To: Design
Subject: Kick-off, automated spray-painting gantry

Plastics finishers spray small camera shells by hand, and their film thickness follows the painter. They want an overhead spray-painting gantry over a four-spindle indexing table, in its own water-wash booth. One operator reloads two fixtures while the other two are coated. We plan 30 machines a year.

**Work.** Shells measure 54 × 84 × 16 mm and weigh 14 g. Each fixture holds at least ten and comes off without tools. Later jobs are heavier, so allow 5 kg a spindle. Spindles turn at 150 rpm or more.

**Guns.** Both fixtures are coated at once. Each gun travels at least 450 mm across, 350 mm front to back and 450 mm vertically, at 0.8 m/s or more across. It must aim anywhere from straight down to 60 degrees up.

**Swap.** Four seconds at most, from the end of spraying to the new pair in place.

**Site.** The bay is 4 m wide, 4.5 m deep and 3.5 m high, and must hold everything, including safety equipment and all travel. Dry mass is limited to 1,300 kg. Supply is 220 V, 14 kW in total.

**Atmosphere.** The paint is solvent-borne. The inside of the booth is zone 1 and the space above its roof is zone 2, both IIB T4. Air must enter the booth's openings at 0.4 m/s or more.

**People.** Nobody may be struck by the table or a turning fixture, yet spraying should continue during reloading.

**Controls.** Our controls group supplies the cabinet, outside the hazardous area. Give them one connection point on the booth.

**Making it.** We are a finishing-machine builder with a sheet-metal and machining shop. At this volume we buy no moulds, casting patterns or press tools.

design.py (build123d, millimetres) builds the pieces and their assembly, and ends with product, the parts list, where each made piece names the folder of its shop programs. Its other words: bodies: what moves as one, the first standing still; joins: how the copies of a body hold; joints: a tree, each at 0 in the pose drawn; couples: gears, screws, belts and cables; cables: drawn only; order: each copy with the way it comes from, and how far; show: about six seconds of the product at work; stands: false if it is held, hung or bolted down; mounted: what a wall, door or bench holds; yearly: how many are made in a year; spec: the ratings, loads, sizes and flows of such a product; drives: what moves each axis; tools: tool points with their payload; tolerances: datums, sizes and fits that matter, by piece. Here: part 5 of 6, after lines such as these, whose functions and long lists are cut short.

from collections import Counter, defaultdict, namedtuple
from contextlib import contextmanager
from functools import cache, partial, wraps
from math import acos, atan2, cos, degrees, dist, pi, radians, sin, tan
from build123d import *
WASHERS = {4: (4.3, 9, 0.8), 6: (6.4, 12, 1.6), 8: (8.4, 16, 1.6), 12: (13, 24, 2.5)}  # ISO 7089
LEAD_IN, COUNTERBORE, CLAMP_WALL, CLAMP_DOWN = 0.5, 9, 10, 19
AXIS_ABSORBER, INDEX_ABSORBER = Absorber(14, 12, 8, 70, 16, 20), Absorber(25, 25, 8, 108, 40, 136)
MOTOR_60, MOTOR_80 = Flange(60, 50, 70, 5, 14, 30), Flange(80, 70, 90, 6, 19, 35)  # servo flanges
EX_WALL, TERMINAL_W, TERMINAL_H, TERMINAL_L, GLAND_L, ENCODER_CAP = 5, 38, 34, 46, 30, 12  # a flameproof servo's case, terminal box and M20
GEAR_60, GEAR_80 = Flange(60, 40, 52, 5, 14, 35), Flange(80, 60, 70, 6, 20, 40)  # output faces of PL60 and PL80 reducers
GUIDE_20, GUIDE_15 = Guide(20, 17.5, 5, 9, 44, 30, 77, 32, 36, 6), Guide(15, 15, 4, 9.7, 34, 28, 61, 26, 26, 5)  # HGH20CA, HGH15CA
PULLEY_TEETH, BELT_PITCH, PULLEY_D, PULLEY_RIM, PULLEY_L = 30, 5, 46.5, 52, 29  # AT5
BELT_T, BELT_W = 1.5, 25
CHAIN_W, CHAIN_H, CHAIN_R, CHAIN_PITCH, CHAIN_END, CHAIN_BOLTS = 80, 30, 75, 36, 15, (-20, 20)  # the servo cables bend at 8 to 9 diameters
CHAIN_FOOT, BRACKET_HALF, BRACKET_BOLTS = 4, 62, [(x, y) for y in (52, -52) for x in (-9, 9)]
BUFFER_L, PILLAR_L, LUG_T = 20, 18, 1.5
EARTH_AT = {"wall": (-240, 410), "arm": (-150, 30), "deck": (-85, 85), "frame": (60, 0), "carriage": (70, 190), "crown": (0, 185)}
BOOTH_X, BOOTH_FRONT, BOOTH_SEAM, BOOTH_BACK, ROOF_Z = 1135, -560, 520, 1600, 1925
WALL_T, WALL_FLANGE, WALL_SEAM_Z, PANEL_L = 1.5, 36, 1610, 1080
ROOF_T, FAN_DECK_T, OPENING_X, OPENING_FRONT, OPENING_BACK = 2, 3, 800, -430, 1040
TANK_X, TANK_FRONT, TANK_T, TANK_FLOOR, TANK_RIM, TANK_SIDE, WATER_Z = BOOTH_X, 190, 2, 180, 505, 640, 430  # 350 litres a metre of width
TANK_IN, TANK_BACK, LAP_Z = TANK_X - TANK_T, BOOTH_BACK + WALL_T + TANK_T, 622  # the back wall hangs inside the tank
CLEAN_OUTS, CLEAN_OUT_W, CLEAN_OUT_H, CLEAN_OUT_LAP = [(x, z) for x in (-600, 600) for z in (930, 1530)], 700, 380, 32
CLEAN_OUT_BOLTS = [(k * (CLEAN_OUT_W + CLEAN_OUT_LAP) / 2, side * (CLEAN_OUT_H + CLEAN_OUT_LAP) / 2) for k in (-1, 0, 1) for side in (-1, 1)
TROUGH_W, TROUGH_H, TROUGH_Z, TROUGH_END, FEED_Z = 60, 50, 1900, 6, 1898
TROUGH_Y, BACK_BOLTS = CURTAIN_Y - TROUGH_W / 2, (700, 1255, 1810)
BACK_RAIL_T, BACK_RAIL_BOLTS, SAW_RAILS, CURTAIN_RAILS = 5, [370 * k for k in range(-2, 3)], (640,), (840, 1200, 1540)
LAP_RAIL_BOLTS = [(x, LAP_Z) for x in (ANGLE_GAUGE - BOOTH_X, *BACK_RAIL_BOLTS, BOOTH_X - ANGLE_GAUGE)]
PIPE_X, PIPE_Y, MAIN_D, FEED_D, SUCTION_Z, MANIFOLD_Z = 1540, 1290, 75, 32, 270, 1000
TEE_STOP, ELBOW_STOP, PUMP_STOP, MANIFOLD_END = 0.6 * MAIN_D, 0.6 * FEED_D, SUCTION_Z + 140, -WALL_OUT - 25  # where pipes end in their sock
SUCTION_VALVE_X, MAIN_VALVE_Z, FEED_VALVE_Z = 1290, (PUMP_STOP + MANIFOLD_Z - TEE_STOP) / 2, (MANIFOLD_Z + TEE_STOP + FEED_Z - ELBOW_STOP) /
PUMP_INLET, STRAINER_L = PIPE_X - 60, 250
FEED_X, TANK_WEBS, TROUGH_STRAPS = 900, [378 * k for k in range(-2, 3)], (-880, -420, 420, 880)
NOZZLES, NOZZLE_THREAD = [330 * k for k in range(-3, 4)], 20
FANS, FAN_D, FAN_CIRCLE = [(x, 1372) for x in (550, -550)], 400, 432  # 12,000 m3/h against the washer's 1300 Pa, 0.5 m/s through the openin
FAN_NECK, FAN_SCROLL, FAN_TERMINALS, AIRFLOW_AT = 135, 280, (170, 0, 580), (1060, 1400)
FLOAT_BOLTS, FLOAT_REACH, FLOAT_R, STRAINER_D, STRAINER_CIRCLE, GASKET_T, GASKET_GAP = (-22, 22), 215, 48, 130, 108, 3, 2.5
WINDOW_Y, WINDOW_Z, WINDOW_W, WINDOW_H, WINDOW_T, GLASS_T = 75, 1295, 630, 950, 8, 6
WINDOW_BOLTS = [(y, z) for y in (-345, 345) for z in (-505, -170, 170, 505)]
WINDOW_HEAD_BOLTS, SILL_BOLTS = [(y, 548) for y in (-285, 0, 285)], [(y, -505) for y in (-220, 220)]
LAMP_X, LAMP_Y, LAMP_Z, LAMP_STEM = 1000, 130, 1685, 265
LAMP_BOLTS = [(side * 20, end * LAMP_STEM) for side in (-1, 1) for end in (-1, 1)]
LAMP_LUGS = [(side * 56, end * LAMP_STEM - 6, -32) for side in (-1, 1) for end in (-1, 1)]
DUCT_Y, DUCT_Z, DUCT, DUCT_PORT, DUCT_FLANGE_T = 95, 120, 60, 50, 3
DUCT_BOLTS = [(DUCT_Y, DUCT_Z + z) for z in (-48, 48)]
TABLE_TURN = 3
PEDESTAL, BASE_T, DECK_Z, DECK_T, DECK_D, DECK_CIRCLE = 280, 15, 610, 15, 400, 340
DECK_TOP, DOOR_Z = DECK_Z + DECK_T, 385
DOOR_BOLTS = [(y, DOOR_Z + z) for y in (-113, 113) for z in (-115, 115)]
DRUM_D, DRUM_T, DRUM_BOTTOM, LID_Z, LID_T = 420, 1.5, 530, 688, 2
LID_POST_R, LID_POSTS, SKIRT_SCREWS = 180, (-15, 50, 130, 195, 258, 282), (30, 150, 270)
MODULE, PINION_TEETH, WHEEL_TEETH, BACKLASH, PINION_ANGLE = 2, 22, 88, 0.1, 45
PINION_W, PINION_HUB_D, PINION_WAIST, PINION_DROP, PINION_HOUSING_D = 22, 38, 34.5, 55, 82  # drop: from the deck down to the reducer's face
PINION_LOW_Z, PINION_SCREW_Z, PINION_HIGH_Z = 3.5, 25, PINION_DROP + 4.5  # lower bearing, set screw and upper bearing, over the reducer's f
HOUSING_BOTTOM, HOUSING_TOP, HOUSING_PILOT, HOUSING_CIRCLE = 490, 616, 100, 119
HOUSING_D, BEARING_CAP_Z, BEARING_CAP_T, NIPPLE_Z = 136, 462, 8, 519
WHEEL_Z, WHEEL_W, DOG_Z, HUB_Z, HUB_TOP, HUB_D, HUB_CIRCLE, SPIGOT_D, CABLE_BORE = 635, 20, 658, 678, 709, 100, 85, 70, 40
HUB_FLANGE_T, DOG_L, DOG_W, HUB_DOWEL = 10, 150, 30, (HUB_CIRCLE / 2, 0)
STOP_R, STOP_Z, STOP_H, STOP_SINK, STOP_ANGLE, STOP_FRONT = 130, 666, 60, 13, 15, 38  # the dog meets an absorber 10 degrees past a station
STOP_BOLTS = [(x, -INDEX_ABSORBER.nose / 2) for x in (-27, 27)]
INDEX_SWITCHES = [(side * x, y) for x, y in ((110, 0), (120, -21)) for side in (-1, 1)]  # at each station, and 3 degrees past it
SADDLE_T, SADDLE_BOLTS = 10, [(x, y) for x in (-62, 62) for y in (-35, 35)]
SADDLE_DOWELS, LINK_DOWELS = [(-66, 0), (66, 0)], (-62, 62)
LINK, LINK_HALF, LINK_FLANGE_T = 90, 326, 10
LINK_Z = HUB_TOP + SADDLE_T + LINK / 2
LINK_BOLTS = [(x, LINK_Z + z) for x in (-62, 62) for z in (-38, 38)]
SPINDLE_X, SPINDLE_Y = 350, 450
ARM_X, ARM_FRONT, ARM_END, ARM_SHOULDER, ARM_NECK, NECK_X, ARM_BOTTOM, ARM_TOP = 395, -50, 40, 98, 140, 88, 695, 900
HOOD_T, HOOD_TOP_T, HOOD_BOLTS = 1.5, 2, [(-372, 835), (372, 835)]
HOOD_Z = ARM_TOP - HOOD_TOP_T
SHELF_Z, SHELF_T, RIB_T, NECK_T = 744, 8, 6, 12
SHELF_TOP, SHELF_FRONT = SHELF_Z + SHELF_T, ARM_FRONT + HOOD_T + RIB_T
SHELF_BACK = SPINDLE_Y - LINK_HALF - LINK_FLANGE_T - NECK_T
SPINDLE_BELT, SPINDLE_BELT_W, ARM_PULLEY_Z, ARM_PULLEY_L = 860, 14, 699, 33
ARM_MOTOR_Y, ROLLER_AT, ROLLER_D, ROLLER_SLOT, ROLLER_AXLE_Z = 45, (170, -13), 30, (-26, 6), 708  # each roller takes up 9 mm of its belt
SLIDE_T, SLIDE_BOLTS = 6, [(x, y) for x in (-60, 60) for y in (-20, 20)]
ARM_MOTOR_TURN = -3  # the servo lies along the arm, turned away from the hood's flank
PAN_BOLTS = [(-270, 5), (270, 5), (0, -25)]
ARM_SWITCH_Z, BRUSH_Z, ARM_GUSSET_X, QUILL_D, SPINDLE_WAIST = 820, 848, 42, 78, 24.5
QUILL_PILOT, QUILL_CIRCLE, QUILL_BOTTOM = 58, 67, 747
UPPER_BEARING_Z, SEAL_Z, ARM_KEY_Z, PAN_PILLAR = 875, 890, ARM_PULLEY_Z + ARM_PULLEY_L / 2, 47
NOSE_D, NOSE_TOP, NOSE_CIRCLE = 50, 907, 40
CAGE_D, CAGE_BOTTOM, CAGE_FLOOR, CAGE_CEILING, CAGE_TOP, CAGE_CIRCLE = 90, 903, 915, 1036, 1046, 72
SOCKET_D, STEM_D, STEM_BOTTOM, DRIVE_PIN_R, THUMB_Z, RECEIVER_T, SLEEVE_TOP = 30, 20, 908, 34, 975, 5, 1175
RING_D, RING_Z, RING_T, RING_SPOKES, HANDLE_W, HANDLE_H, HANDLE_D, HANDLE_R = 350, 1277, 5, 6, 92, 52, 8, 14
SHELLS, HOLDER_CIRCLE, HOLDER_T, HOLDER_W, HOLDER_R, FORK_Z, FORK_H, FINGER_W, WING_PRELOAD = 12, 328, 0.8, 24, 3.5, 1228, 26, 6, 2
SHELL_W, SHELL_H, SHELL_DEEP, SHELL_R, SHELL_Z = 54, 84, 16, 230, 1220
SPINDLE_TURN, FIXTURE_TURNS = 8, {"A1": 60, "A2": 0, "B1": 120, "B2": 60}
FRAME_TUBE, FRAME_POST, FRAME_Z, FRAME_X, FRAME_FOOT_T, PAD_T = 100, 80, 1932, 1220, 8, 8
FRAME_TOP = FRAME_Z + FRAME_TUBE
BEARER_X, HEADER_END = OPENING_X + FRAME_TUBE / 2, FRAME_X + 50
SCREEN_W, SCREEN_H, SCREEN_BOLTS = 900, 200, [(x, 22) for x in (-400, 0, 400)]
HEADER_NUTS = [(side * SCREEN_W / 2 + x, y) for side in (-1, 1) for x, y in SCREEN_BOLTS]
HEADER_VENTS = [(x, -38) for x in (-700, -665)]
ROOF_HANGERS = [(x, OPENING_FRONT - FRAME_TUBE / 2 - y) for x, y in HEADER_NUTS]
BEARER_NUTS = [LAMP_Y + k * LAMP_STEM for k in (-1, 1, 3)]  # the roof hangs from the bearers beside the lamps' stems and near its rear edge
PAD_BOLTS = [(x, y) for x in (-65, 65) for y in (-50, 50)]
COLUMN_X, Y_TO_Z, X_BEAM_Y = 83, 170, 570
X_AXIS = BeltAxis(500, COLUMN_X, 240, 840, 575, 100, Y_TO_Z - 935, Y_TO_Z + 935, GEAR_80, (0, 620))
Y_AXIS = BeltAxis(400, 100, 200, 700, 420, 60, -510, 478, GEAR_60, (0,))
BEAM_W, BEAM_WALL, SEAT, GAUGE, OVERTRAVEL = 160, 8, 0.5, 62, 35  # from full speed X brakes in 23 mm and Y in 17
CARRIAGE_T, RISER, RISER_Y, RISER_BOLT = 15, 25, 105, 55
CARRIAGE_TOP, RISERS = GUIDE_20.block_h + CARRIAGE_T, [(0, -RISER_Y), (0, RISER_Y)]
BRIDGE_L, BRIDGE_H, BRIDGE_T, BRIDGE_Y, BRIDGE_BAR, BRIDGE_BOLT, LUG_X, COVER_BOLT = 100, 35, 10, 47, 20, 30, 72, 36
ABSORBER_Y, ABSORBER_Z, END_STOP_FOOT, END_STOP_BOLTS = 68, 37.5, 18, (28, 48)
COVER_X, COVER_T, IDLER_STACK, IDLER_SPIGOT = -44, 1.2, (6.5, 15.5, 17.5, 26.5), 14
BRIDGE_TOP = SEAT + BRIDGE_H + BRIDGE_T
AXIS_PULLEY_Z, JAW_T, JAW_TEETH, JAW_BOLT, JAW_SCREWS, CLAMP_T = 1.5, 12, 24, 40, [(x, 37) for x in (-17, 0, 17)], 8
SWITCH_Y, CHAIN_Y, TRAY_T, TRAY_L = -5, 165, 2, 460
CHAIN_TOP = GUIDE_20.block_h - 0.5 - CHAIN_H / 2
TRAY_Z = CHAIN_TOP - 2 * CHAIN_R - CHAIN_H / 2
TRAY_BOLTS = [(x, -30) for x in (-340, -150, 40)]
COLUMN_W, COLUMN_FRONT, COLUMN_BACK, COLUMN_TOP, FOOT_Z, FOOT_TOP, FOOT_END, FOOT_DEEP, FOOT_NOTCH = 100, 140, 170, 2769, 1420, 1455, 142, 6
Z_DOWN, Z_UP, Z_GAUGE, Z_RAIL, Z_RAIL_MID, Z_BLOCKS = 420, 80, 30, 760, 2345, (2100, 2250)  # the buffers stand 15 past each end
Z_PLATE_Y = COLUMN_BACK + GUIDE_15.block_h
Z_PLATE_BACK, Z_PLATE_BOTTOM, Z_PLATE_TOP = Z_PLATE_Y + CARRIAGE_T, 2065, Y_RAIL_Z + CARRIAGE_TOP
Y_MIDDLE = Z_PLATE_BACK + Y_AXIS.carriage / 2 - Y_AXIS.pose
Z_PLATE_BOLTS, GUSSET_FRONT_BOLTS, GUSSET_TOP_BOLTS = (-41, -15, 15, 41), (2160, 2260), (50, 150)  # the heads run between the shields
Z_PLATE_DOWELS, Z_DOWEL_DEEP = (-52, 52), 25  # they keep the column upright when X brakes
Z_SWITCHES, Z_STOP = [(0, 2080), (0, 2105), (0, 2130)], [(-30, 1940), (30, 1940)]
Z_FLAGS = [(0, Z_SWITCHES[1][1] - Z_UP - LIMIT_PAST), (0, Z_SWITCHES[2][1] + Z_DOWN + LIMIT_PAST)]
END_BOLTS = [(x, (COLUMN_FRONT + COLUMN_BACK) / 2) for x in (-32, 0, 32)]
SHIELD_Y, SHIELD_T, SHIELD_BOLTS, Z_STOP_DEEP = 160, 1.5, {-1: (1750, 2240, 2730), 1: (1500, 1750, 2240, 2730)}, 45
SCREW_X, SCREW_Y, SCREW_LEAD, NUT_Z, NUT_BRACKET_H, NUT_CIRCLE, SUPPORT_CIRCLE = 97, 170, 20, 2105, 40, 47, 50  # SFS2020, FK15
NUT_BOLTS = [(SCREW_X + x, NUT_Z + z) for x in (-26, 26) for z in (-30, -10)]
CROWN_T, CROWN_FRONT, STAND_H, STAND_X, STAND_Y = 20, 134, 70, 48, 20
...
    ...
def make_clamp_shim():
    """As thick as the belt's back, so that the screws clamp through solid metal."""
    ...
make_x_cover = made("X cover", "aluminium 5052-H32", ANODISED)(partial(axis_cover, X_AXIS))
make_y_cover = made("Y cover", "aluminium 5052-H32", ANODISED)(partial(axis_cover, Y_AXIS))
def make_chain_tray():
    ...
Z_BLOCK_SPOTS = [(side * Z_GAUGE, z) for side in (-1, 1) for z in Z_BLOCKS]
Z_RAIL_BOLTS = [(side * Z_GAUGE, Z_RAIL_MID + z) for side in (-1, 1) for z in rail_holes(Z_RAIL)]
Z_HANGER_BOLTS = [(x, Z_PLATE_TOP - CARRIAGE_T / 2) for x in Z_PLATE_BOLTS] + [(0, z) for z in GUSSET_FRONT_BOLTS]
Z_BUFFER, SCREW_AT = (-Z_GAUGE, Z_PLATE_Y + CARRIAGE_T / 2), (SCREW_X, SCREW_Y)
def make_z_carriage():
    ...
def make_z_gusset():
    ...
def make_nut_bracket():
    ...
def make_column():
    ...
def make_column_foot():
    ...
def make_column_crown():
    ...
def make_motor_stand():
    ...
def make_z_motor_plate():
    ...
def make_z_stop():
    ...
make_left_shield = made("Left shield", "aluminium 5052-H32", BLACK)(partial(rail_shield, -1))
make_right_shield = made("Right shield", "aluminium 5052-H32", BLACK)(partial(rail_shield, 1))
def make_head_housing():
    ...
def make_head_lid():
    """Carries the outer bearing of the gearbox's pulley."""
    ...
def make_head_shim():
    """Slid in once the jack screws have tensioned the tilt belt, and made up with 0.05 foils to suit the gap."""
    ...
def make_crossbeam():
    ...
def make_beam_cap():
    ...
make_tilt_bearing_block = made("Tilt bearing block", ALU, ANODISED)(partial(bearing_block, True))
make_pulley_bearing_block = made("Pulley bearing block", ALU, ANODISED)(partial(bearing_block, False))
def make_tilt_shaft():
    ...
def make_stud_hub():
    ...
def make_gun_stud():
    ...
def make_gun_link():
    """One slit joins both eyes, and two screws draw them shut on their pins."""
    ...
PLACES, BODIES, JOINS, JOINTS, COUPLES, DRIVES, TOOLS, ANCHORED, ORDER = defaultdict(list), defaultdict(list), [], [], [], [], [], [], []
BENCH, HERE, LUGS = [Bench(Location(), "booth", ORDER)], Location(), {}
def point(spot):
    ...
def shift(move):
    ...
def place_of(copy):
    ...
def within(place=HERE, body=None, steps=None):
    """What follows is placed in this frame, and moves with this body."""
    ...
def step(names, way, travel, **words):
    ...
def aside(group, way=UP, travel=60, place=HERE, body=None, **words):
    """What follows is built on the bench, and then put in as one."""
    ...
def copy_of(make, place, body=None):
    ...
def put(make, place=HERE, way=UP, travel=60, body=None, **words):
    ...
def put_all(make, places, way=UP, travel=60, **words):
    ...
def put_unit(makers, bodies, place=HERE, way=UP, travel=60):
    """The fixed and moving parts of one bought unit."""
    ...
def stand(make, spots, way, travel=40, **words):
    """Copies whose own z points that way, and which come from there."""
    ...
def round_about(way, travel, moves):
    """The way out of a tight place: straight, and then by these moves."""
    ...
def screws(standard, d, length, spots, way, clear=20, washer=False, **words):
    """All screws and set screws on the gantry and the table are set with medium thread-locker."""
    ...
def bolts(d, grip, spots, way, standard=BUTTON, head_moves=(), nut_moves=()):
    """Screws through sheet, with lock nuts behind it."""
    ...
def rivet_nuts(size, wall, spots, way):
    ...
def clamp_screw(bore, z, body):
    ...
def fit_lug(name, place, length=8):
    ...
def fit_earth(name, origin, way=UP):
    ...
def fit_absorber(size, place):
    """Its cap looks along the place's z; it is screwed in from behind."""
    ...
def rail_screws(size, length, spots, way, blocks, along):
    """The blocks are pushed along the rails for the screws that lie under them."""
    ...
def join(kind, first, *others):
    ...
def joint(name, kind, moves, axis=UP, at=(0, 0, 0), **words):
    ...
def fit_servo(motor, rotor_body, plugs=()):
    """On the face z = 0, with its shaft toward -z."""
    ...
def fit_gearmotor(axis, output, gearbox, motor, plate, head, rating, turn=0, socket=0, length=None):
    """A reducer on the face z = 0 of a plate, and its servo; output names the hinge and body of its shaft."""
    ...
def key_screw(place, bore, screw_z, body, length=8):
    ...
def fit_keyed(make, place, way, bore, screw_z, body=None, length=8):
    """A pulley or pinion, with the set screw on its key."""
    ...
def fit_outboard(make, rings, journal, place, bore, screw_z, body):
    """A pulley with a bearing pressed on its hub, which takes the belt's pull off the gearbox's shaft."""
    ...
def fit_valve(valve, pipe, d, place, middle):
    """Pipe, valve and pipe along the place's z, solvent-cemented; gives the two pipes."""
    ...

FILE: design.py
def build_water_circuit():
    """Tank, strainer, pump between two union valves, tee; from there the wash nozzles and, through a throttle, the curtain's trough."""
    with within(Pos(0, PIPE_Y, 0)):
        with within(facing((TANK_IN - GASKET_GAP, 0, SUCTION_Z), LEFT)):
            with aside("strainer", path=[[-100, 0, 0], [0, -600, 0], [0, 0, 1800]]):
                strainer, basket = put_unit([make_strainer, make_strainer_basket], [None, None])
                put(make_strainer_gasket, Pos(0, 0, -GASKET_T), DOWN)
            screws(BUTTON, 6, 16, at_z(-GASKET_GAP - TANK_T, bolt_circle(STRAINER_CIRCLE)), DOWN)
        with aside("pump", RIGHT, 150):
            pump = put(make_water_pump, Pos(PIPE_X, 0, 0))
            inlet, suction = fit_valve(make_main_valve, make_suction_pipe, MAIN_D, facing((PUMP_INLET, 0, SUCTION_Z), LEFT), PUMP_INLET - SUCTION_VALVE_X)
        join("glue", suction, strainer)
        outlet, riser = fit_valve(make_main_valve, make_riser_pipe, MAIN_D, Pos(PIPE_X, 0, PUMP_STOP), MAIN_VALVE_Z - PUMP_STOP)
        join("glue", pump, inlet, outlet)
        tee = put(make_pipe_tee, Pos(PIPE_X, 0, MANIFOLD_Z))
        manifold = put(make_wash_manifold, Pos(0, 0, MANIFOLD_Z), LEFT, 2750)
        join("glue", manifold, tee, *stand(make_pipe_cap, [(MANIFOLD_END, 0, MANIFOLD_Z)], LEFT))
        stand(make_drain_plug, [(MANIFOLD_END, 0, MANIFOLD_Z)], LEFT)
        join("glue", manifold, *put_all(make_nozzle_saddle, [Pos(x, 0, MANIFOLD_Z) for x in NOZZLES], DOWN))
        stand(make_wash_nozzle, [(x, 0, MANIFOLD_Z - MAIN_D / 2 - NOZZLE_THREAD) for x in NOZZLES], DOWN)
        branch, feed_riser = fit_valve(make_feed_valve, make_feed_riser, FEED_D, Pos(PIPE_X, 0, MANIFOLD_Z + TEE_STOP), FEED_VALVE_Z - MANIFOLD_Z - TEE_STOP)
        elbow = put(make_pipe_elbow, Pos(PIPE_X, 0, FEED_Z))
        feed = put(make_feed_pipe, facing((PIPE_X - ELBOW_STOP, 0, FEED_Z), LEFT), path=[[-450, 0, 0], [0, 0, 400]])
        inner_elbow = put(make_pipe_elbow, Plane((FEED_X, 0, FEED_Z), LEFT, BACK), LEFT)
        spout = put(make_feed_spout, facing((FEED_X, -ELBOW_STOP, FEED_Z), FRONT), FRONT)
        join("glue", tee, riser, branch)
        join("glue", feed_riser, elbow)
        join("glue", feed, elbow, inner_elbow)
        join("glue", spout, inner_elbow)
    ANCHORED.append(pump)


def build_roof():
    with aside("back wall", path=[[0, 0, 45], [0, 100, 0]]):
        back = put(make_back_wall)
        for z in BACK_BOLTS[1:]:
            put(make_back_rail, Pos(0, BOOTH_BACK + WALL_T, z), BACK)
            bolts(6, WALL_T + BACK_RAIL_T, [(x, BOOTH_BACK, z) for x in BACK_RAIL_BOLTS], FRONT)
    join("glue", back, "Tank back-1")  # polyurethane sealant
    put(make_back_rail, Pos(0, TANK_BACK, LAP_Z), BACK)
    for x, z in LAP_RAIL_BOLTS:
        door_x, door_z = min(CLEAN_OUTS, key=lambda door: abs(door[0] - x))
        bolts(6, WALL_T + TANK_T + BACK_RAIL_T, [(x, BOOTH_BACK, z)], FRONT, head_moves=[(door_x - x, 0, door_z - z), (0, 300, 0)])
    for x, z in CLEAN_OUTS:
        with within(facing((x, BOOTH_BACK + WALL_T, z), BACK)):
            rivet_nuts(5, back, at_z(0, CLEAN_OUT_BOLTS), UP)
            with aside(f"clean-out door {x:+} {z}"):
                join("glue", put(make_clean_out_door, Pos(0, 0, GASKET_GAP)), put(make_door_gasket, Pos(0, 0, GASKET_GAP - GASKET_T), DOWN))
            screws(BUTTON, 5, 16, at_z(GASKET_GAP + WALL_T, CLEAN_OUT_BOLTS), UP)
    screws(BUTTON, 6, 10, at_y(BOOTH_BACK + WALL_T, across_booth(BACK_BOLTS[:1])), BACK)
    screws(BUTTON, 6, 16, at_y(BOOTH_BACK + WALL_T + BACK_RAIL_T, across_booth(BACK_BOLTS[1:])), BACK, washer=True)
    with aside("fans", place=Pos(0, 0, ROOF_Z + FAN_DECK_T)):
        put(make_fan_deck, Pos(0, 0, -FAN_DECK_T))
        for centre in FANS:
            put(make_exhaust_fan, Pos(*centre))
            for x, y in bolt_circle(FAN_CIRCLE, 6, 0):
                bolts(6, FAN_DECK_T + 5, [(centre[0] + x, centre[1] + y, -FAN_DECK_T)], DOWN, nut_moves=[(1.5 * x, 1.5 * y, 0), (0, 0, 800)])
        stand(make_airflow_switch, [(*AIRFLOW_AT, 0)], UP)
    bolts(5, FAN_DECK_T + WALL_T, at_z(ROOF_Z + FAN_DECK_T, roof_bolts(-1, True) + roof_bolts(1, True)), UP)
    with within(facing((-BOOTH_X, WINDOW_Y, WINDOW_Z), RIGHT)):
        put(make_window_frame)
        join("glue", put(make_window_glass), "Left front wall-1")  # bedded in glazing sealant
        put(make_window_bead, Pos(0, 0, WINDOW_T))
        bolts(5, WINDOW_T + 2 + WALL_T, at_z(WINDOW_T + 2, WINDOW_BOLTS), UP)
        bolts(5, WINDOW_T + WALL_T, at_z(WINDOW_T, WINDOW_HEAD_BOLTS), UP)
        put(make_window_sill, Pos(0, 0, WINDOW_T + 2))
        bolts(5, WINDOW_T + 2 + 2 * WALL_T, at_z(WINDOW_T + 2 + WALL_T, SILL_BOLTS), UP)
    for side in (-1, 1):
        put(make_roof_half, Pos(0, 0, ROOF_Z + ROOF_T / 2) * Rot(0, 90 - 90 * side, 0))
        bolts(5, ROOF_T + WALL_T, at_z(ROOF_Z + ROOF_T, roof_bolts(side, False)), UP)
        with within(Pos(side * LAMP_X, LAMP_Y, 0)):
            put_unit([make_lamp_fitting, make_lamp_tube], [None, None], Pos(0, 0, LAMP_Z), DOWN)
            screws(BUTTON, 5, 12, at_z(ROOF_Z + ROOF_T, LAMP_BOLTS), UP)
            screws(BUTTON, 5, 10, [(x, y, LAMP_Z + z) for x, y, z in LAMP_LUGS], FRONT)

def build_pinion_drive():
    """About the reducer's face. The large washers under the reducer's screws keep the upper bearing in its seat."""
    body, turn, deck = "index pinion", 180 / PINION_TEETH - TABLE_TURN * WHEEL_TEETH / PINION_TEETH, PINION_DROP + DECK_T
    with aside("pinion in its housing", DOWN, 160):
        put(make_pinion_housing)
        with aside("pinion and bearing", UP, 100):
            pinion = put(make_index_pinion, Rot(0, 0, turn), body=body)
            upper = put_unit(BEARING_6907, [body, None], Pos(0, 0, PINION_HIGH_Z), DOWN, 80)
        lower = put_unit(BEARING_6906, [body, None], Pos(0, 0, PINION_LOW_Z), DOWN)
        join("press", pinion, upper[0], lower[0])
    stand(make_end_washer, at_z(deck, bolt_circle(GEAR_80.circle)), UP)
    with within(Rot(180, 0, 0)):
        fit_gearmotor("index", body, INDEX_REDUCER, SERVO_750_BRAKE, deck + WASHERS[6][2], CAP, dict(rated=150, peak=400, speed=120, brake=True), -turn, 180, length=80)
    key_screw(Rot(0, 0, turn), GEAR_80.shaft, PINION_SCREW_Z, body, 6)
    return pinion


def build_pedestal():
    with aside("pedestal", FRONT, 900):
        base, column = put(make_pedestal_base), put(make_pedestal_column)
        join("weld", column, base, put(make_pedestal_flange, Pos(0, 0, DECK_Z - DECK_T)))
        with aside("duct", RIGHT):
            flange = put(make_duct_flange, Pos(PEDESTAL / 2, 0, 0))
            join("weld", flange, put(make_cable_duct, Pos(0, DUCT_Y, DUCT_Z), RIGHT))
            join("snap", *stand(make_duct_grommet, [(PEDESTAL / 2, DUCT_Y, DUCT_Z)], LEFT), flange)
        screws(BUTTON, 6, 10, at_x(PEDESTAL / 2 + DUCT_FLANGE_T, DUCT_BOLTS), RIGHT)
    ANCHORED.append(base)
    joint("index", "hinge", "table", at=(0, 0, DECK_Z), range=[-TABLE_TURN, 180 - TABLE_TURN])
    with aside("index drive", UP, 320):
        put(make_index_deck, Pos(0, 0, DECK_Z))
        fit_earth("deck", (0, 0, DECK_Z), DOWN)
        housing = put(make_index_housing, way=DOWN)
        screws(CAP, 8, 30, at_z(DECK_TOP, HOUSING_BOLTS), UP)
        cups = [put(make_taper_cup, facing((0, 0, HOUSING_TOP), DOWN)), put(make_taper_cup, Pos(0, 0, HOUSING_BOTTOM), DOWN)]
        join("press", housing, *cups)
        with aside("index shaft", UP, 200, body="table"):
            join("press", put(make_index_shaft, TABLE), put(make_taper_cone, facing((0, 0, HOUSING_TOP), DOWN), DOWN, 180))
        put(make_taper_cone, Pos(0, 0, HOUSING_BOTTOM), DOWN, body="table")
        put(make_index_locknut, Pos(0, 0, HOUSING_BOTTOM - 11), DOWN, body="table")
        with aside("bearing cap", DOWN):
            join("press", put(make_bearing_cap), put(make_index_seal, facing((0, 0, BEARING_CAP_Z + 7.5), DOWN), DOWN))
        screws(CAP, 5, 16, at_z(HOUSING_BOTTOM - BEARING_CAP_T, HOUSING_BOLTS[::2]), DOWN)
        stand(make_grease_nipple, [(HOUSING_D / 2, 0, NIPPLE_Z)], RIGHT)  # behind the pedestal's door
        with within(Pos(*PINION_AT, DECK_Z - PINION_DROP) * Rot(0, 0, PINION_ANGLE)):
            pinion = build_pinion_drive()
        wheel = put(make_index_wheel, TABLE * Pos(0, 0, WHEEL_Z), body="table")
        COUPLES.append({"follows": "index pinion", "drive": "index", "ratio": WHEEL_TEETH / PINION_TEETH, "between": [pinion, wheel]})
        stand(make_index_switch, at_z(DECK_TOP, INDEX_SWITCHES), UP, 70)
        with aside("dog", UP, 60, TABLE * Pos(0, 0, DOG_Z), "table"):
            join("press", put(make_index_dog), put(make_long_dowel, Pos(*HUB_DOWEL, -10)))
        for frame in STOP_FRAMES:
            with within(frame):
                put(make_index_stop)
                screws(CAP, 10, 60, at_z(DECK_TOP + STOP_H - STOP_SINK, STOP_BOLTS), UP)
                fit_absorber(INDEX_ABSORBER, facing((0, 0, STOP_Z), BACK))
    screws(CAP, 10, 30, at_z(DECK_TOP, DECK_BOLTS), UP)
    put(make_pedestal_door, Pos(PEDESTAL / 2, 0, 0), RIGHT)
    screws(BUTTON, 5, 8, at_x(PEDESTAL / 2 + LID_T, DOOR_BOLTS), RIGHT)
    stand(make_lid_post, at_z(DECK_TOP, LID_SPOTS), UP)
    put(make_drum_skirt, Pos(0, 0, DRUM_BOTTOM), travel=200)
    for angle in SKIRT_SCREWS:
        screws(BUTTON, 5, 10, [(*polar(DRUM_D / 2, angle), DECK_Z - DECK_T / 2)], (*polar(1, angle), 0))
    put(make_drum_lid, Pos(0, 0, LID_Z))
    screws(CAP, 8, 75, at_z(LID_Z + LID_T, LID_SPOTS), UP)
    with aside("hub", UP, 80, TABLE, "table"):
        hub = put(make_index_hub)
        join("press", hub, put(make_v_ring, Pos(0, 0, LID_Z + LID_T), DOWN), *stand(make_short_dowel, at_z(HUB_TOP - HUB_FLANGE_T, SADDLE_DOWELS), UP))


def build_fixture(name):
    with aside(f"fixture {name}", UP, 145, Rot(0, 0, FIXTURE_TURNS[name])):
        stem = put(make_fixture_stem)
        sleeve = put(make_stem_sleeve, way=DOWN, travel=280)
        receiver, wheel = put(make_fixture_receiver, Pos(0, 0, CAGE_TOP), DOWN, 160), put(make_fixture_wheel, Pos(0, 0, RING_Z))
        join("weld", stem, receiver, sleeve, wheel)
        join("weld", sleeve, receiver)
        join("weld", wheel, put(make_fixture_handle, Pos(0, 0, RING_Z)))
        turns = [Rot(0, 0, 360 * k / SHELLS) for k in range(SHELLS)]
        holders = put_all(make_part_holder, turns, DOWN)
        screws(BUTTON, 4, 12, at_z(RING_Z - HOLDER_T, bolt_circle(HOLDER_CIRCLE, SHELLS, 0)), DOWN)
        stand(LOCK_NUT[4], at_z(RING_Z + RING_T, bolt_circle(HOLDER_CIRCLE, SHELLS, 0)), UP)
        for turn, holder in zip(turns, holders):
            with within(turn):
                join("clamp", holder, put(make_camera_shell, Pos(SHELL_R, 0, SHELL_Z), RIGHT, 30))
    stand(make_thumb_screw, [(STEM_D / 2, 0, THUMB_Z)], RIGHT)
    TOOLS.append({"on": wheel, "at": point((0, 0, RING_Z)), "payload_kg": 5})


def build_spindle(name, side):
    """In the frame of its axis. A sleeve through the housing's open lower end backs the upper inner ring while the shaft is pressed in."""
    body, turn = f"spindle {name}", Rot(0, 0, SPINDLE_TURN)
    joint(body, "hinge", body, at=(0, 0, ARM_SWITCH_Z))
    with aside(f"quill {name}", UP, 180):
        housing = put(make_spindle_housing, Rot(0, 0, 90 + 90 * side))
        upper = put_unit(BEARING_6205, [body, None], Pos(0, 0, UPPER_BEARING_Z))
        join("press", housing, upper[1], put(make_spindle_seal, Pos(0, 0, SEAL_Z + 0.5)))
        shaft = put(make_spindle_shaft, turn, UP, 220, body)
        lower = put_unit(BEARING_6204, [body, None], Pos(0, 0, QUILL_BOTTOM), DOWN, 80)
        join("press", shaft, upper[0], lower[0])
        stand(make_earthing_brush, [(-side * QUILL_D / 2, 0, BRUSH_Z)], (-side, 0, 0))
    screws(CAP, 5, 20, at_z(SHELF_Z, bolt_circle(QUILL_CIRCLE)), DOWN)
    with within(turn, body):
        put(make_spindle_spacer, Pos(0, 0, ARM_PULLEY_Z + ARM_PULLEY_L), DOWN)
        put(make_spindle_key, Pos(12.5, 0, ARM_KEY_Z), RIGHT, 10)


def build_spindle_belts(pair):
    """The right belt runs high and the left one low. Each pulley has one rim, so that all slide on from below; then each belt gets its roller."""
    twin, left, right = f"pulley {pair}", f"spindle {pair}1", f"spindle {pair}2"
    turn, flip = Rot(0, 0, SPINDLE_TURN), facing((0, 0, ARM_PULLEY_L), DOWN).location
    high = fit_keyed(make_spindle_pulley, Pos(SPINDLE_X, 0, ARM_PULLEY_Z) * turn * flip, DOWN, 20, HUB_SCREW_Z, right)
    high_belt = put(make_spindle_belt, Pos(0, 0, ARM_KEY_Z + 1), DOWN)
    driver = fit_keyed(make_twin_pulley, Pos(0, ARM_MOTOR_Y, ARM_PULLEY_Z), DOWN, GEAR_60.shaft, TWIN_SCREW_Z, twin)
    low_belt = put(make_spindle_belt, Pos(0, 0, ARM_KEY_Z - 1) * Rot(0, 180, 0), DOWN)
    low = fit_keyed(make_spindle_pulley, Pos(-SPINDLE_X, 0, ARM_PULLEY_Z) * turn, DOWN, 20, HUB_SCREW_Z, left)
    COUPLES.append({"follows": twin, "drive": left, "between": [driver, low], "belt": low_belt})
    COUPLES.append({"follows": right, "drive": twin, "between": [high, driver], "belt": high_belt})
    for number, side, band in ((1, -1, low_belt), (2, 1, high_belt)):
        body = f"roller {pair}{number}"
        with within(Pos(side * ROLLER_AT[0], ROLLER_AT[1], 0)):
            axle, roller = put_unit([make_roller_axle, make_tension_roller], [None, body], way=DOWN)
            put(make_slot_nut, Pos(0, 0, SHELF_TOP), **round_about(UP, 20, [(side * 60, 0, 0), (0, 0, 200)]))
            screws(CAP, 8, 50, [(0, 0, ROLLER_AXLE_Z)], DOWN)
            joint(body, "hinge", body, at=(0, 0, ARM_KEY_Z))
        COUPLES.append({"follows": body, "drive": twin, "between": [roller, driver], "belt": band})


def build_cage(name):
    rods = bolt_circle(CAGE_CIRCLE)
    with aside(f"cage {name}", UP, 40):
        put(make_cage_foot)
        stand(make_cage_rod, at_z(0, rods), UP)
        screws(SUNK, 5, 20, at_z(CAGE_BOTTOM, rods), DOWN)
    screws(CAP, 5, 16, at_z(CAGE_FLOOR, bolt_circle(NOSE_CIRCLE, 4, 0)), UP, 130)
    put(make_cage_socket, travel=140)
    head = put(make_cage_head)
    screws(SUNK, 5, 20, at_z(CAGE_TOP, rods), UP)
    join("press", head, put(make_drive_pin, Pos(DRIVE_PIN_R, 0, CAGE_CEILING)))


def build_arm(pair):
    spindles = {f"{pair}1": -1, f"{pair}2": 1}
    with aside(f"arm {pair}", FRONT, 300):
        shelf = put(make_arm_shelf, Pos(0, 0, SHELF_Z))
        rib, neck = put(make_arm_rib, way=FRONT), put(make_arm_neck, Pos(0, SHELF_BACK, LINK_Z), BACK)
        join("weld", shelf, rib, neck)
        for gusset in put_all(make_arm_gusset, [Pos(side * ARM_GUSSET_X, 0, 0) for side in (-1, 1)], UP, 120):
            join("weld", gusset, shelf, rib, neck)
        join("press", neck, *stand(make_short_dowel, [(x, SHELF_BACK, LINK_Z) for x in LINK_DOWELS], BACK))
        with within(Pos(0, ARM_MOTOR_Y, SHELF_Z) * Rot(0, 0, 180)):
            put(make_motor_slide, way=DOWN)
            screws(BUTTON, 6, 16, at_z(-SLIDE_T, SLIDE_BOLTS), DOWN, washer=True)
        with within(Pos(0, ARM_MOTOR_Y, SHELF_Z) * Rot(0, 0, ARM_MOTOR_TURN)):
            fit_gearmotor(f"spindle {pair}1", f"pulley {pair}", SPINDLE_REDUCER, SERVO_400, SLIDE_T, BUTTON, dict(rated=12, peak=30, speed=1200), -ARM_MOTOR_TURN, 180)
        for name, side in spindles.items():
            with within(Pos(side * SPINDLE_X, 0, 0)):
                build_spindle(name, side)
        build_spindle_belts(pair)
        stand(make_home_switch, [(QUILL_D / 2 - SPINDLE_X, 0, ARM_SWITCH_Z)], RIGHT)
        fit_lug(f"arm {pair}", Pos(*EARTH_AT["arm"], SHELF_TOP))
        stand(make_pan_pillar, at_z(SHELF_Z, PAN_BOLTS), DOWN)
        put(make_arm_pan, Pos(0, 0, SHELF_Z - PAN_PILLAR), DOWN)
        screws(BUTTON, 5, 8, at_z(SHELF_Z - PAN_PILLAR - HOOD_T, PAN_BOLTS), DOWN)
    screws(CAP, 10, 20, at_y(SPINDLE_Y - LINK_HALF, LINK_BOLTS), BACK)
    with aside(f"hood {pair}", UP, 230):
        top, front = put(make_hood_top, Pos(0, 0, HOOD_Z)), put(make_hood_front, way=DOWN)
        back = put(make_ported_hood_back if pair == "A" else make_hood_back, way=BACK)
        join("weld", top, front, back)  # TIG, ground flush
        join("weld", front, back)
    screws(BUTTON, 5, 8, at_y(ARM_FRONT, HOOD_BOLTS), FRONT)
    if pair == "A":
        join("snap", put(make_conduit_grommet, PORT, PORT.z_dir, 20), back)
    for name, side in spindles.items():
        with within(Pos(side * SPINDLE_X, 0, 0) * Rot(0, 0, SPINDLE_TURN), f"spindle {name}"):
            build_cage(name)
            build_fixture(name)


def build_table():
    with within(TABLE, "table"):
        screws(CAP, 8, 80, at_z(HUB_TOP - COUNTERBORE, HUB_BOLTS), UP)
        with aside("link", UP, 60):
            tube = put(make_link_tube, Pos(0, 0, LINK_Z))
            saddle = put(make_link_saddle, Pos(0, 0, HUB_TOP), DOWN)
            join("weld", tube, saddle)
            for turn in (0, 180):
                with within(Rot(0, 0, turn)):
                    join("weld", tube, put(make_link_flange, Pos(0, LINK_HALF, LINK_Z), BACK))
            join("press", saddle, put(make_cable_clamp, Pos(0, 0, HUB_TOP), DOWN))
        screws(CAP, 10, 20, at_z(HUB_TOP + SADDLE_T, SADDLE_BOLTS), UP)
        join("snap", put(make_link_grommet, Pos(0, 0, LINK_Z + LINK / 2)), tube)
        for pair, frame in ARMS.items():
            with within(frame):
                build_arm(pair)


def fit_chain_brackets(place):
    with within(place):
        put_all(make_chain_bracket, [Rot(0, 0, turn) for turn in (0, 180)])
        screws(BUTTON, 5, 12, at_z(2, BRACKET_BOLTS), UP)


def build_belt_axis(name, axis, guide, plate, gearbox, motor, wheel, timing, carriage, cover, rating, dowels=()):
    """Rails, drive, idler, belt, carriage and cover on a beam whose x is the travel."""
    body, reach, drive, idler = f"{name} carriage", axis.reach, f"{name} pulley", f"{name} idler"
    joint(name, "slide", body, RIGHT, (axis.pose, 0, 15), range=[-axis.travel / 2 - axis.pose, axis.travel / 2 - axis.pose])
    blocks = []
    for side in (-1, 1):
        blocks += step([copy_of(guide[0], Pos(0, side * GAUGE, 0)), *(copy_of(guide[1], Pos(axis.pose + x, y, 0), body) for x, y in block_spots(axis) if y * side > 0)], UP, 60)[1:]
    rail_screws(5, 16, at_z(GUIDE_20.under, rail_bolts(axis)), UP, blocks, (-axis.carriage - 15, 0, 0))
    stand(make_limit_switch, at_z(SEAT, switch_spots(axis)), UP)
    for turn in (0, 180):
        with within(Rot(0, 0, turn) * Pos(reach, 0, SEAT)):
            stand(make_bridge_bar, [(0, side * BRIDGE_Y, 0) for side in (-1, 1)], UP)
        for side in (-1, 1):
            with within(Rot(0, 0, turn) * Pos(end_stop_x(axis), side * ABSORBER_Y, SEAT)):
                put(make_end_stop)
                screws(CAP, 6, 30, [(x, 0, END_STOP_FOOT) for x in END_STOP_BOLTS], UP)
                fit_absorber(AXIS_ABSORBER, Plane((0, 0, ABSORBER_Z - SEAT), UP, LEFT))
    with aside(f"{name} drive", UP, 60, Pos(reach, 0, BRIDGE_TOP)):  # its outer bearing centres it on the beam
        put(plate)
        fit_gearmotor(name, drive, gearbox, motor, BRIDGE_T, BUTTON, rating)
        driver = fit_outboard(wheel, BEARING_6906, AXIS_JOURNAL, Pos(0, 0, AXIS_PULLEY_Z - BRIDGE_TOP), axis.gear.shaft, PULLEY_SCREW_Z, drive)
    with aside(f"{name} tensioner", UP, 60, Pos(-reach, 0, 0)):
        follower = put(make_idler_pulley, Pos(0, 0, AXIS_PULLEY_Z), body=idler)
        lower = put_unit(BEARING_6002, [None, idler], Pos(0, 0, IDLER_STACK[0]), DOWN)
        put(make_idler_spacer, Pos(0, 0, IDLER_STACK[1]))
        upper = put_unit(BEARING_6002, [None, idler], Pos(0, 0, IDLER_STACK[2]))
        put(make_idler_pin)
        stand(make_end_washer, [(0, 0, IDLER_STACK[0])], DOWN)
        screws(BUTTON, 6, 10, [(0, 0, IDLER_STACK[0] - WASHERS[6][2])], DOWN)
        put(make_idler_plate, Pos(0, 0, BRIDGE_TOP))
        put(WASHER[12], Pos(0, 0, BRIDGE_TOP))
        put(make_idler_nut, Pos(0, 0, BRIDGE_TOP + WASHERS[12][2]))
        join("press", follower, lower[1], upper[1])
        joint(idler, "hinge", idler, at=(0, 0, 15))
    screws(CAP, 6, 55, [(end * reach + x, y, BRIDGE_TOP) for end in (-1, 1) for x, y in BRIDGE_BOLTS], UP, washer=True)
    with within(Pos(-reach - LUG_X, 0, BRIDGE_TOP)):
        put(make_tension_lug)
        screws(CAP, 6, 55, at_z(0, LUG_BOLTS), UP)
        screws(CAP, 5, 45, [(-10, 0, -BRIDGE_T / 2)], LEFT)
    band = put(timing, Pos(-reach, 0, AXIS_PULLEY_Z + 2), in_place="threaded")  # an open length whose ends meet under the clamp, drawn closed
    with within(Pos(axis.pose, 0, 0), body):
        anchor = put(make_belt_anchor, Pos(0, JAW_Y, 0))
        put(make_clamp_shim, Pos(0, PULLEY_D / 2, 0))
        put(make_belt_clamp, Pos(0, PULLEY_D / 2 + BELT_T, 0))
        screws(CAP, 5, 20, at_y(PULLEY_D / 2 + BELT_T + CLAMP_T, JAW_SCREWS), BACK)
        with aside(f"{name} plate", UP, 60, Pos(0, 0, GUIDE_20.block_h)):
            top = put(carriage)
            if dowels:
                join("press", top, *stand(make_long_dowel, [(x + Z_DOWEL_DEEP, y, z) for x, y, z in dowels], LEFT))
            stand(make_switch_flag, [(0, SWITCH_Y, 0)], DOWN)
            fit_chain_brackets(facing((-CHAIN_END, CHAIN_Y, 0), DOWN))
        screws(CAP, 5, 20, at_z(CARRIAGE_TOP, block_bolts(GUIDE_20, block_spots(axis))), UP)
        screws(CAP, 5, 25, at_z(CARRIAGE_TOP, JAW_BOLTS), UP)
    # The anchor is no wheel: the belt is clamped to it
    COUPLES.append({"follows": drive, "drive": name, "ratio": -360 / (PULLEY_TEETH * BELT_PITCH), "between": [driver, anchor], "belt": band})
    COUPLES.append({"follows": idler, "drive": drive, "between": [follower, driver], "belt": band})
    stand(make_cover_pillar, at_z(BRIDGE_TOP, cover_bolts(axis)), UP)
    put(cover, Pos(0, 0, BRIDGE_TOP + PILLAR_L), LEFT, 1300)
    screws(BUTTON, 5, 8, at_z(BRIDGE_TOP + PILLAR_L + COVER_T, cover_bolts(axis)), UP)


def fit_chain(name, axis, chain):
    for tray in axis.trays:
        with within(Pos(tray, 0, 0)):
            put(make_chain_tray, way=BACK, travel=160)
            screws(BUTTON, 5, 12, at_y(BEAM_W / 2 + TRAY_T, TRAY_BOLTS), BACK)
    put(chain, Pos(loop_x(axis), CHAIN_Y, CHAIN_TOP - CHAIN_R), path=[shift((-axis.carriage, 0, 0)), shift((0, 0, 250))])
    bolts(5, CHAIN_FOOT + TRAY_T, [(-CHAIN_END, CHAIN_Y + y, TRAY_Z + CHAIN_FOOT) for y in CHAIN_BOLTS], UP, SUNK, head_moves=[(0, 150, 0), (-250, 0, 0), (0, 0, 400)])

def build_column():
    put(make_z_gusset, Pos(0, Z_PLATE_BACK, 0), DOWN)
    screws(CAP, 6, 30, [(0, Z_PLATE_BACK + y, Z_PLATE_TOP) for y in GUSSET_TOP_BOLTS], UP)
    put(make_z_carriage, way=FRONT)
    screws(CAP, 6, 30, at_y(Z_PLATE_Y, Z_HANGER_BOLTS), FRONT)
    stand(make_limit_switch, at_y(Z_PLATE_Y, Z_SWITCHES), FRONT)
    stand(make_buffer, [(*Z_BUFFER, Z_PLATE_TOP)], UP)
    stand(make_buffer, [(*Z_BUFFER, Z_PLATE_BOTTOM)], DOWN)
    joint("Z", "slide", "column", at=(0, COLUMN_BACK + 10, sum(Z_BLOCKS) / 2), range=[-Z_DOWN, Z_UP], after={"Y": -200})  # the head goes right down only in front of the rear fixtures
    with aside("Z unit", FRONT, 200, body="column"):
        put(make_column)
        blocks = []
        for side in (-1, 1):
            rail, *places = (Plane((side * Z_GAUGE, COLUMN_BACK, z), UP, BACK) for z in (Z_RAIL_MID, *Z_BLOCKS))
            blocks += step([copy_of(Z_GUIDE[0], rail), *(copy_of(Z_GUIDE[1], place, "Y carriage") for place in places)], BACK, 60)[1:]
        rail_screws(4, 20, at_y(COLUMN_BACK + GUIDE_15.under, Z_RAIL_BOLTS), BACK, blocks, (0, 0, 240))
        stand(make_switch_flag, at_y(COLUMN_BACK, Z_FLAGS), BACK)
        put(make_z_stop, Pos(0, COLUMN_BACK, 0), BACK)
        screws(CAP, 6, 60, at_y(COLUMN_BACK + Z_STOP_DEEP, Z_STOP), BACK)
        for side, shield in ((-1, make_left_shield), (1, make_right_shield)):
            put(shield, Pos(side * (COLUMN_W + SHIELD_T) / 2, 0, 0), (side, 0, 0))
            screws(BUTTON, 4, 10, [(side * (COLUMN_W / 2 + SHIELD_T), SHIELD_Y, z) for z in SHIELD_BOLTS[side]], (side, 0, 0))
        put_all(make_loom_clip, [Pos(0, 0, z) for x, z in CLIP_BOLTS], FRONT)
        screws(BUTTON, 5, 10, at_y(COLUMN_FRONT - 1, CLIP_BOLTS), FRONT)
        put(make_column_crown, Pos(0, 0, CROWN_TOP))
        screws(CAP, 8, 40, at_z(CROWN_TOP, END_BOLTS), UP)
        fit_earth("crown", (0, 0, CROWN_TOP))
        with within(Pos(*SCREW_AT, 0)):
            joint("Z screw", "hinge", "Z screw", at=(0, 0, CROWN_TOP))
            put_unit([make_screw_support_housing, make_screw_support_rings], [None, "Z screw"], Pos(0, 0, CROWN_TOP))
            screws(CAP, 5, 30, at_z(CROWN_TOP + 15, bolt_circle(SUPPORT_CIRCLE)), UP)
            with aside("ball screw", DOWN, 100):  # its upper end stands on the anvil while the bearing is pressed on
                spindle, nut = step([copy_of(make_ball_screw, HERE, "Z screw"), copy_of(make_ball_nut, Pos(0, 0, NUT_Z), "Y carriage")], DOWN, 100)
                join("press", spindle, put_unit(BEARING_6002, ["Z screw", None], Pos(0, 0, FOOT_TOP - 9), DOWN)[0])
            COUPLES.append({"follows": "Z screw", "drive": "Z", "ratio": 360 / SCREW_LEAD, "between": [spindle, nut], "unit": True})
            with within(Pos(0, 0, NUT_Z), "Y carriage"):
                put(make_nut_bracket, way=DOWN, travel=800)
                screws(CAP, 6, 25, at_z(10, bolt_circle(NUT_CIRCLE)), UP)
            coupling = put(make_z_coupling, Pos(0, 0, COUPLING_Z), body="Z screw")
            stand(make_motor_stand, [(side * STAND_X, 0, CROWN_TOP) for side in (-1, 1)], UP, 80)
            with within(Pos(0, 0, Z_MOTOR_FACE)):
                put(make_z_motor_plate)
                screws(CAP, 6, 90, at_z(0, corners(STAND_X, STAND_Y)), UP)
                motor = fit_servo(SERVO_750_Z, "Z screw")
            for bore, z in COUPLING_HUBS:
                clamp_screw(bore, COUPLING_Z + z, "Z screw")
            join("clamp", coupling, spindle, motor[1])
            DRIVES.append({"joint": "Z", "by": motor, "rated": 700, "peak": 2100, "speed": 400, "brake": True})
        put(make_column_foot, way=DOWN)
        screws(CAP, 8, 45, at_z(FOOT_Z + COUNTERBORE, END_BOLTS[::2]), DOWN)
    screws(CAP, 4, 20, at_y(Z_PLATE_BACK, block_bolts(GUIDE_15, Z_BLOCK_SPOTS)), BACK, washer=True, **round_about(BACK, 40, [(0, 0, -500), (-300, 0, 0), (0, -1400, 0)]))
    screws(CAP, 6, 30, at_y(Z_PLATE_BACK, NUT_BOLTS), BACK)
    chain_end = Plane((Z_CHAIN_X, Z_PLATE_BACK, Z_CHAIN_END - CHAIN_END), UP, BACK)
    with within(body="column"):
        put(make_z_chain, Z_CHAIN, RIGHT, 120)
        screws(SUNK, 5, 12, [(Z_CHAIN_X + x, CROWN_FRONT - CHAIN_FOOT, CROWN_TOP - CROWN_T / 2) for x in CHAIN_BOLTS], FRONT)
    with within(chain_end):
        stand(make_chain_pillar, at_z(0, BRACKET_BOLTS), UP)
    fit_chain_brackets(chain_end.offset(CHAIN_PILLAR))


def build_tilt_shaft(side):
    """A cartridge of shaft, three bearing blocks, collars and hub slides in from the beam's end."""
    out, along = (side, 0, 0), Plane((0, 0, 0), STUD_WAY, (side, 0, 0))
    with aside(f"tilt cartridge {side:+}", out, 400):
        shaft = put(make_tilt_shaft, along, body="guns")
        for x, toward in zip(TILT_BLOCKS, (side, -side)):
            with within(Plane((side * x, 0, 0), UP, (toward, 0, 0))):
                join("clamp", put(make_shaft_collar, Pos(0, 0, BLOCK_T / 2), DOWN, 250, "guns"), shaft)
                clamp_screw(TILT_SHAFT_D, BLOCK_T / 2 + COLLAR_SCREW_Z, "guns")
                outer = put_unit(BEARING_6002, ["guns", None], Pos(0, 0, BLOCK_T / 2 - 9), DOWN, 250)[1]
                join("press", put(make_tilt_bearing_block, way=DOWN, travel=250), outer, put(make_tilt_seal, facing((0, 0, 7 - BLOCK_T / 2), DOWN), DOWN, 250))
        with aside(f"pulley bearing {side:+}", (-side, 0, 0), 80, Plane((side * PULLEY_BLOCK, 0, 0), UP, (-side, 0, 0))):
            join("press", put(make_pulley_bearing_block), put_unit(BEARING_6002, ["guns", None], Pos(0, 0, BLOCK_T / 2 - 9))[1])
        with within(along, "guns"):
            put(make_stud_hub, Pos(0, 0, SPINDLE_X))
            put(make_tilt_key, Pos(9.5, 0, TILT_KEY_X), RIGHT)
    inner_block, outer_block = ((side * x, -BLOCK_BOLT) for x in TILT_BLOCKS)
    stand(make_beam_washer, at_y(BEAM_FACE, [inner_block]), FRONT)
    screws(BUTTON, 5, 12, at_y(BEAM_FACE - 1.5, [inner_block]) + at_y(BEAM_FACE, [outer_block]), FRONT)
    middle, end, low, high = at_y(-BEAM_FACE, [inner_block, outer_block, *((side * PULLEY_BLOCK, z) for z in (-BLOCK_BOLT, BLOCK_BOLT))])
    screws(BUTTON, 5, 12, [middle, low] + [high] * (side < 0), BACK)
    fit_lug(f"beam {side:+}", Plane(end, Vector(-side, 0, 0).rotate(Axis.Y, -side * BEAM_LUG_DIP), BACK), 12)
    if side > 0:
        fit_lug("beam", facing(high, BACK), 12)
    put(make_beam_cap, Plane((side * CROSS_HALF, 0, 0), out, UP), out)
    for way in (UP, DOWN):
        screws(TAPPING, 3.5, 13, [(side * CAP_BOLT, 0, way[2] * CROSS_H / 2)], way)


def gun_frame(side):
    return Plane(GUN_PIVOT + (side * SPINDLE_X, 0, 0), (side, 0, 0), Vector(side, 0, 0).cross(SPRAY_WAY))


def build_gun(side):
    inward, link_x = (-side, 0, 0), SPINDLE_X - 24 - GUN_LINK_T / 2
    with within(facing((side * SPINDLE_X, 0, 0), STUD_WAY)):
        stud = put(make_gun_stud)
        screws(CAP, 6, 30, [(0, 0, -12)], DOWN)  # the cross pin of hub, shaft and stud
    join("press", stud, *stand(make_knuckle_pin, [KNUCKLE + (side * (SPINDLE_X + 13), 0, 0)], inward))
    with within(Plane(KNUCKLE + (side * link_x, 0, 0), GUN_PIVOT - KNUCKLE, RIGHT)):
        link = put(make_gun_link, way=(0, 0, -side), travel=30)
        pin = put(make_gun_pin, facing((GUN_LINK, 0, -side * 7), (0, 0, side)), (0, 0, side))
        screws(CAP, 5, 20, [(x, -GUN_LINK_W / 2, 0) for x in GUN_LINK_BOLTS], FRONT)
    join("clamp", link, pin, f"Knuckle pin-{len(PLACES['Knuckle pin'])}")
    with within(gun_frame(side)):
        gun, cap, knob = put_unit([make_gun_body, make_gun_air_cap, make_gun_needle_knob], [None] * 3, way=RIGHT)
        screws(GRUB, 5, 6, [(-20, 0, 12)], UP)
        fit_lug(f"gun {side:+}", Plane(GUN_EARTH, Vector(BACK).rotate(Axis.X, side * GUN_LUG_RISE), LEFT))
        TOOLS.append({"on": cap, "at": point((0, NOZZLE, 0)), "payload_kg": 1})


def build_head():
    joint("tilt", "hinge", "guns", RIGHT, range=list(TILT_RANGE))
    with aside("head", path=[[0, 60, 0], [-520, 0, 0], [0, -1400, 0]]):
        put(make_head_housing)
        with within(TILT_GEARBOX):
            case, pinion, output = step([copy_of(make_tilt_gearbox_case, HERE), copy_of(make_tilt_gearbox_pinion, HYPOID_INPUT, "tilt rotor"), copy_of(make_tilt_gearbox_output, Rot(0, 0, 180), "tilt pulley")], UP, 60)
            screws(BUTTON, 5, 16, at_z(-HEAD_WALL, bolt_circle(GEAR_60.circle)), DOWN)
            joint("tilt pulley", "hinge", "tilt pulley")
            with within(HYPOID_INPUT):
                with within(Rot(0, 0, 180)):
                    plugs = [copy_of(make, facing((-MOTOR_60.side / 2 - EX_WALL, 0, z), LEFT)) for make, z in ((make_encoder_plug, 64), (make_brake_plug, 40))]
                    motor = fit_servo(SERVO_200_BRAKE, "tilt rotor", plugs)
                clamp_screw(MOTOR_60.shaft, -CLAMP_DOWN, "tilt rotor")
                joint("tilt rotor", "hinge", "tilt rotor")
            driver = fit_outboard(make_head_pulley, BEARING_6805, HEAD_JOURNAL, Pos(0, 0, -HEAD_X - HEAD_PULLEY_X) * Rot(0, 0, 180), GEAR_60.shaft, HEAD_SCREW_Z, "tilt pulley")
        with aside("beam", RIGHT, 80):  # each pulley has one rim, so the belt slides on sideways
            beam = put(make_crossbeam)
            rivet_nuts(4, beam, [(VALVE_X + x, 0, CROSS_H / 2) for x in VALVE_BOLTS], UP)
            rivet_nuts(5, beam, at_y(BEAM_FACE, JACK_SCREWS), FRONT)
            with aside("tilt belt", FRONT, 80):
                driven = put(make_tilt_pulley, Plane((-TILT_PULLEY_L / 2, 0, 0), STUD_WAY, RIGHT), body="guns")
                band = put(make_tilt_belt, Plane((2 - TILT_PULLEY_L / 2, 0, 0), FRONT, RIGHT), LEFT)
            for side in (-1, 1):
                build_tilt_shaft(side)
            with within(body="guns"):
                screws(GRUB, 5, 8, [STUD_WAY * 17.5 + (TILT_SCREW_X, 0, 0)], STUD_WAY)
            stand(make_beam_vent, [(VENT_X, 0, -CROSS_H / 2)], DOWN)
        screws(GRUB, 5, 16, at_y(HEAD_BACK + 16, JACK_SCREWS), BACK, 50)  # they push the beam off the housing until each strand has 1050 N
        for x, z in CROSS_BOLTS:
            put(make_head_shim, Pos(x, HEAD_BACK, z) * Rot(0, 180 * (x < 0), 0), (x, 0, 0), 30)
        screws(CAP, 5, 16, at_y(BEAM_FACE + CROSS_WALL, CROSS_BOLTS), BACK)
        put(make_head_lid, Pos(HEAD_X, 0, 0), RIGHT)
        screws(BUTTON, 4, 20, at_x(HEAD_X + HEAD_LID_T, HEAD_LID_BOLTS), RIGHT)
        put(make_trigger_valves, Pos(VALVE_X, 0, CROSS_H / 2))
        screws(CAP, 4, 16, [(VALVE_X + x, 0, CROSS_H / 2 + 6) for x in VALVE_BOLTS], UP)
        stand(make_air_elbow, [Vector(VALVE_X, 0, CROSS_H / 2) + AIR_INLET], RIGHT, 15)
        with within(body="guns"):
            for side in (-1, 1):
                build_gun(side)
    screws(CAP, 6, 90, at_y(HEAD_BACK, HEAD_BOLTS), BACK, path=[[0, 160, 0], [0, 0, 200], [-250, 0, 0], [0, -1400, 0]])
    for x in HOSE_TIES:
        join("tie", put(make_hose_tie, Pos(x, 0, 0), in_place="tied"), beam)
    for place in BUNDLE_TIES:
        put(make_bundle_tie, BUNDLE.offset(place), in_place="tied")
    join("clamp", pinion, motor[1])
    COUPLES.append({"follows": "tilt pulley", "drive": "tilt", "between": [driver, driven], "belt": band})
    COUPLES.append({"follows": "tilt rotor", "drive": "tilt pulley", "ratio": HYPOID_RATIO, "between": [pinion, output], "unit": True})
    DRIVES.append({"joint": "tilt", "by": motor, "rated": 25, "peak": 50, "speed": 180, "brake": True})


def build_gantry():
    ends = (OPENING_FRONT - FRAME_TUBE / 2, OPENING_BACK + FRAME_TUBE / 2)
    hangers = ROOF_HANGERS + [(side * BEARER_X, y) for side in (-1, 1) for y in BEARER_NUTS]
    stand(make_roof_spacer, at_z(ROOF_Z + ROOF_T, hangers), UP)
    with aside("frame", UP, 2400):
        bearers = put_all(make_frame_bearer, [Pos(side * BEARER_X, 0, FRAME_Z + FRAME_TUBE / 2) for side in (-1, 1)])
        headers = []
        for y in ends:
            header = put(make_frame_header, Pos(0, y, FRAME_Z + FRAME_TUBE / 2) * Rot(180 * (y < 0), 0, 0), (0, y, 0))
            headers.append(header)
            join("weld", header, *bearers)  # MAG fillets
            for side in (-1, 1):
                post, foot = (put(make, Plane((side * FRAME_X, y, 0), (side, 0, 0), UP), DOWN) for make in (make_frame_post, make_frame_foot))
                join("weld", post, header, foot)
                ANCHORED.append(foot)
        for side, bearer in zip((-1, 1), bearers):
            join("weld", bearer, put(make_frame_pad, Pos(side * BEARER_X, X_BEAM_Y, FRAME_TOP)))
            rivet_nuts(5, bearer, [(side * BEARER_X, y, FRAME_Z) for y in BEARER_NUTS], DOWN)
        for header in headers:
            with within(place_of(header)):
                rivet_nuts(5, header, at_z(FRAME_TUBE / 2, HEADER_NUTS), UP)
                screws(BUTTON, 5, 8, at_y(-FRAME_TUBE / 2, HEADER_VENTS), FRONT)
                for side in (-1, 1):
                    join("press", header, *stand(make_header_plug, [(side * HEADER_END, 0, 0)], (side, 0, 0)))
        for side in (-1, 1):
            with within(Pos(side * SCREEN_W / 2, ends[1], FRAME_TOP)):
                put(make_gantry_screen)
                screws(BUTTON, 5, 12, at_z(WALL_T, SCREEN_BOLTS), UP)
        fit_earth("frame", (FRAME_X, ends[0], FRAME_FOOT_T))
        put(make_x_beam, X_FRAME)
        screws(CAP, 8, 20, [(side * BEARER_X + x, X_BEAM_Y + y, FRAME_TOP) for side in (-1, 1) for x, y in PAD_BOLTS], DOWN, washer=True)
    screws(BUTTON, 5, 16, at_z(ROOF_Z, hangers), DOWN)
    with within(X_FRAME):
        build_belt_axis("X", X_AXIS, X_GUIDE, make_x_drive_plate, X_REDUCER, SERVO_750, make_x_pulley, make_x_belt, make_x_carriage, make_x_cover, dict(rated=480, peak=1400, speed=900))
        with within(Pos(X_AXIS.pose, 0, 0), "X carriage"):
            for x, y in RISERS:
                with aside(f"riser {y:+}", place=Pos(x, y, CARRIAGE_TOP)):
                    join("press", put(make_riser), put(make_long_dowel, Pos(0, 0, RISER / 2 - 20)))
            fit_earth("carriage", (0, 0, CARRIAGE_TOP))
    with within(Y_FRAME, "X carriage"):
        put(make_y_beam)
        screws(CAP, 8, 50, at_z(SEAT - Y_AXIS.high - RISER - CARRIAGE_T, corners(RISER_Y, RISER_BOLT, (X_BEAM_Y - Y_MIDDLE, 0))), DOWN)
        build_belt_axis("Y", Y_AXIS, Y_GUIDE, make_y_drive_plate, Y_REDUCER, SERVO_400, make_y_pulley, make_y_belt, make_y_carriage, make_y_cover, dict(rated=250, peak=750, speed=700), Y_CARRIAGE_DOWELS)
        fit_chain("Y", Y_AXIS, make_y_chain)
    with within(X_FRAME):
        fit_chain("X", X_AXIS, make_x_chain)
    with within(COLUMN, "Y carriage"):
        build_column()
    with within(HEAD, "column"):
        build_head()
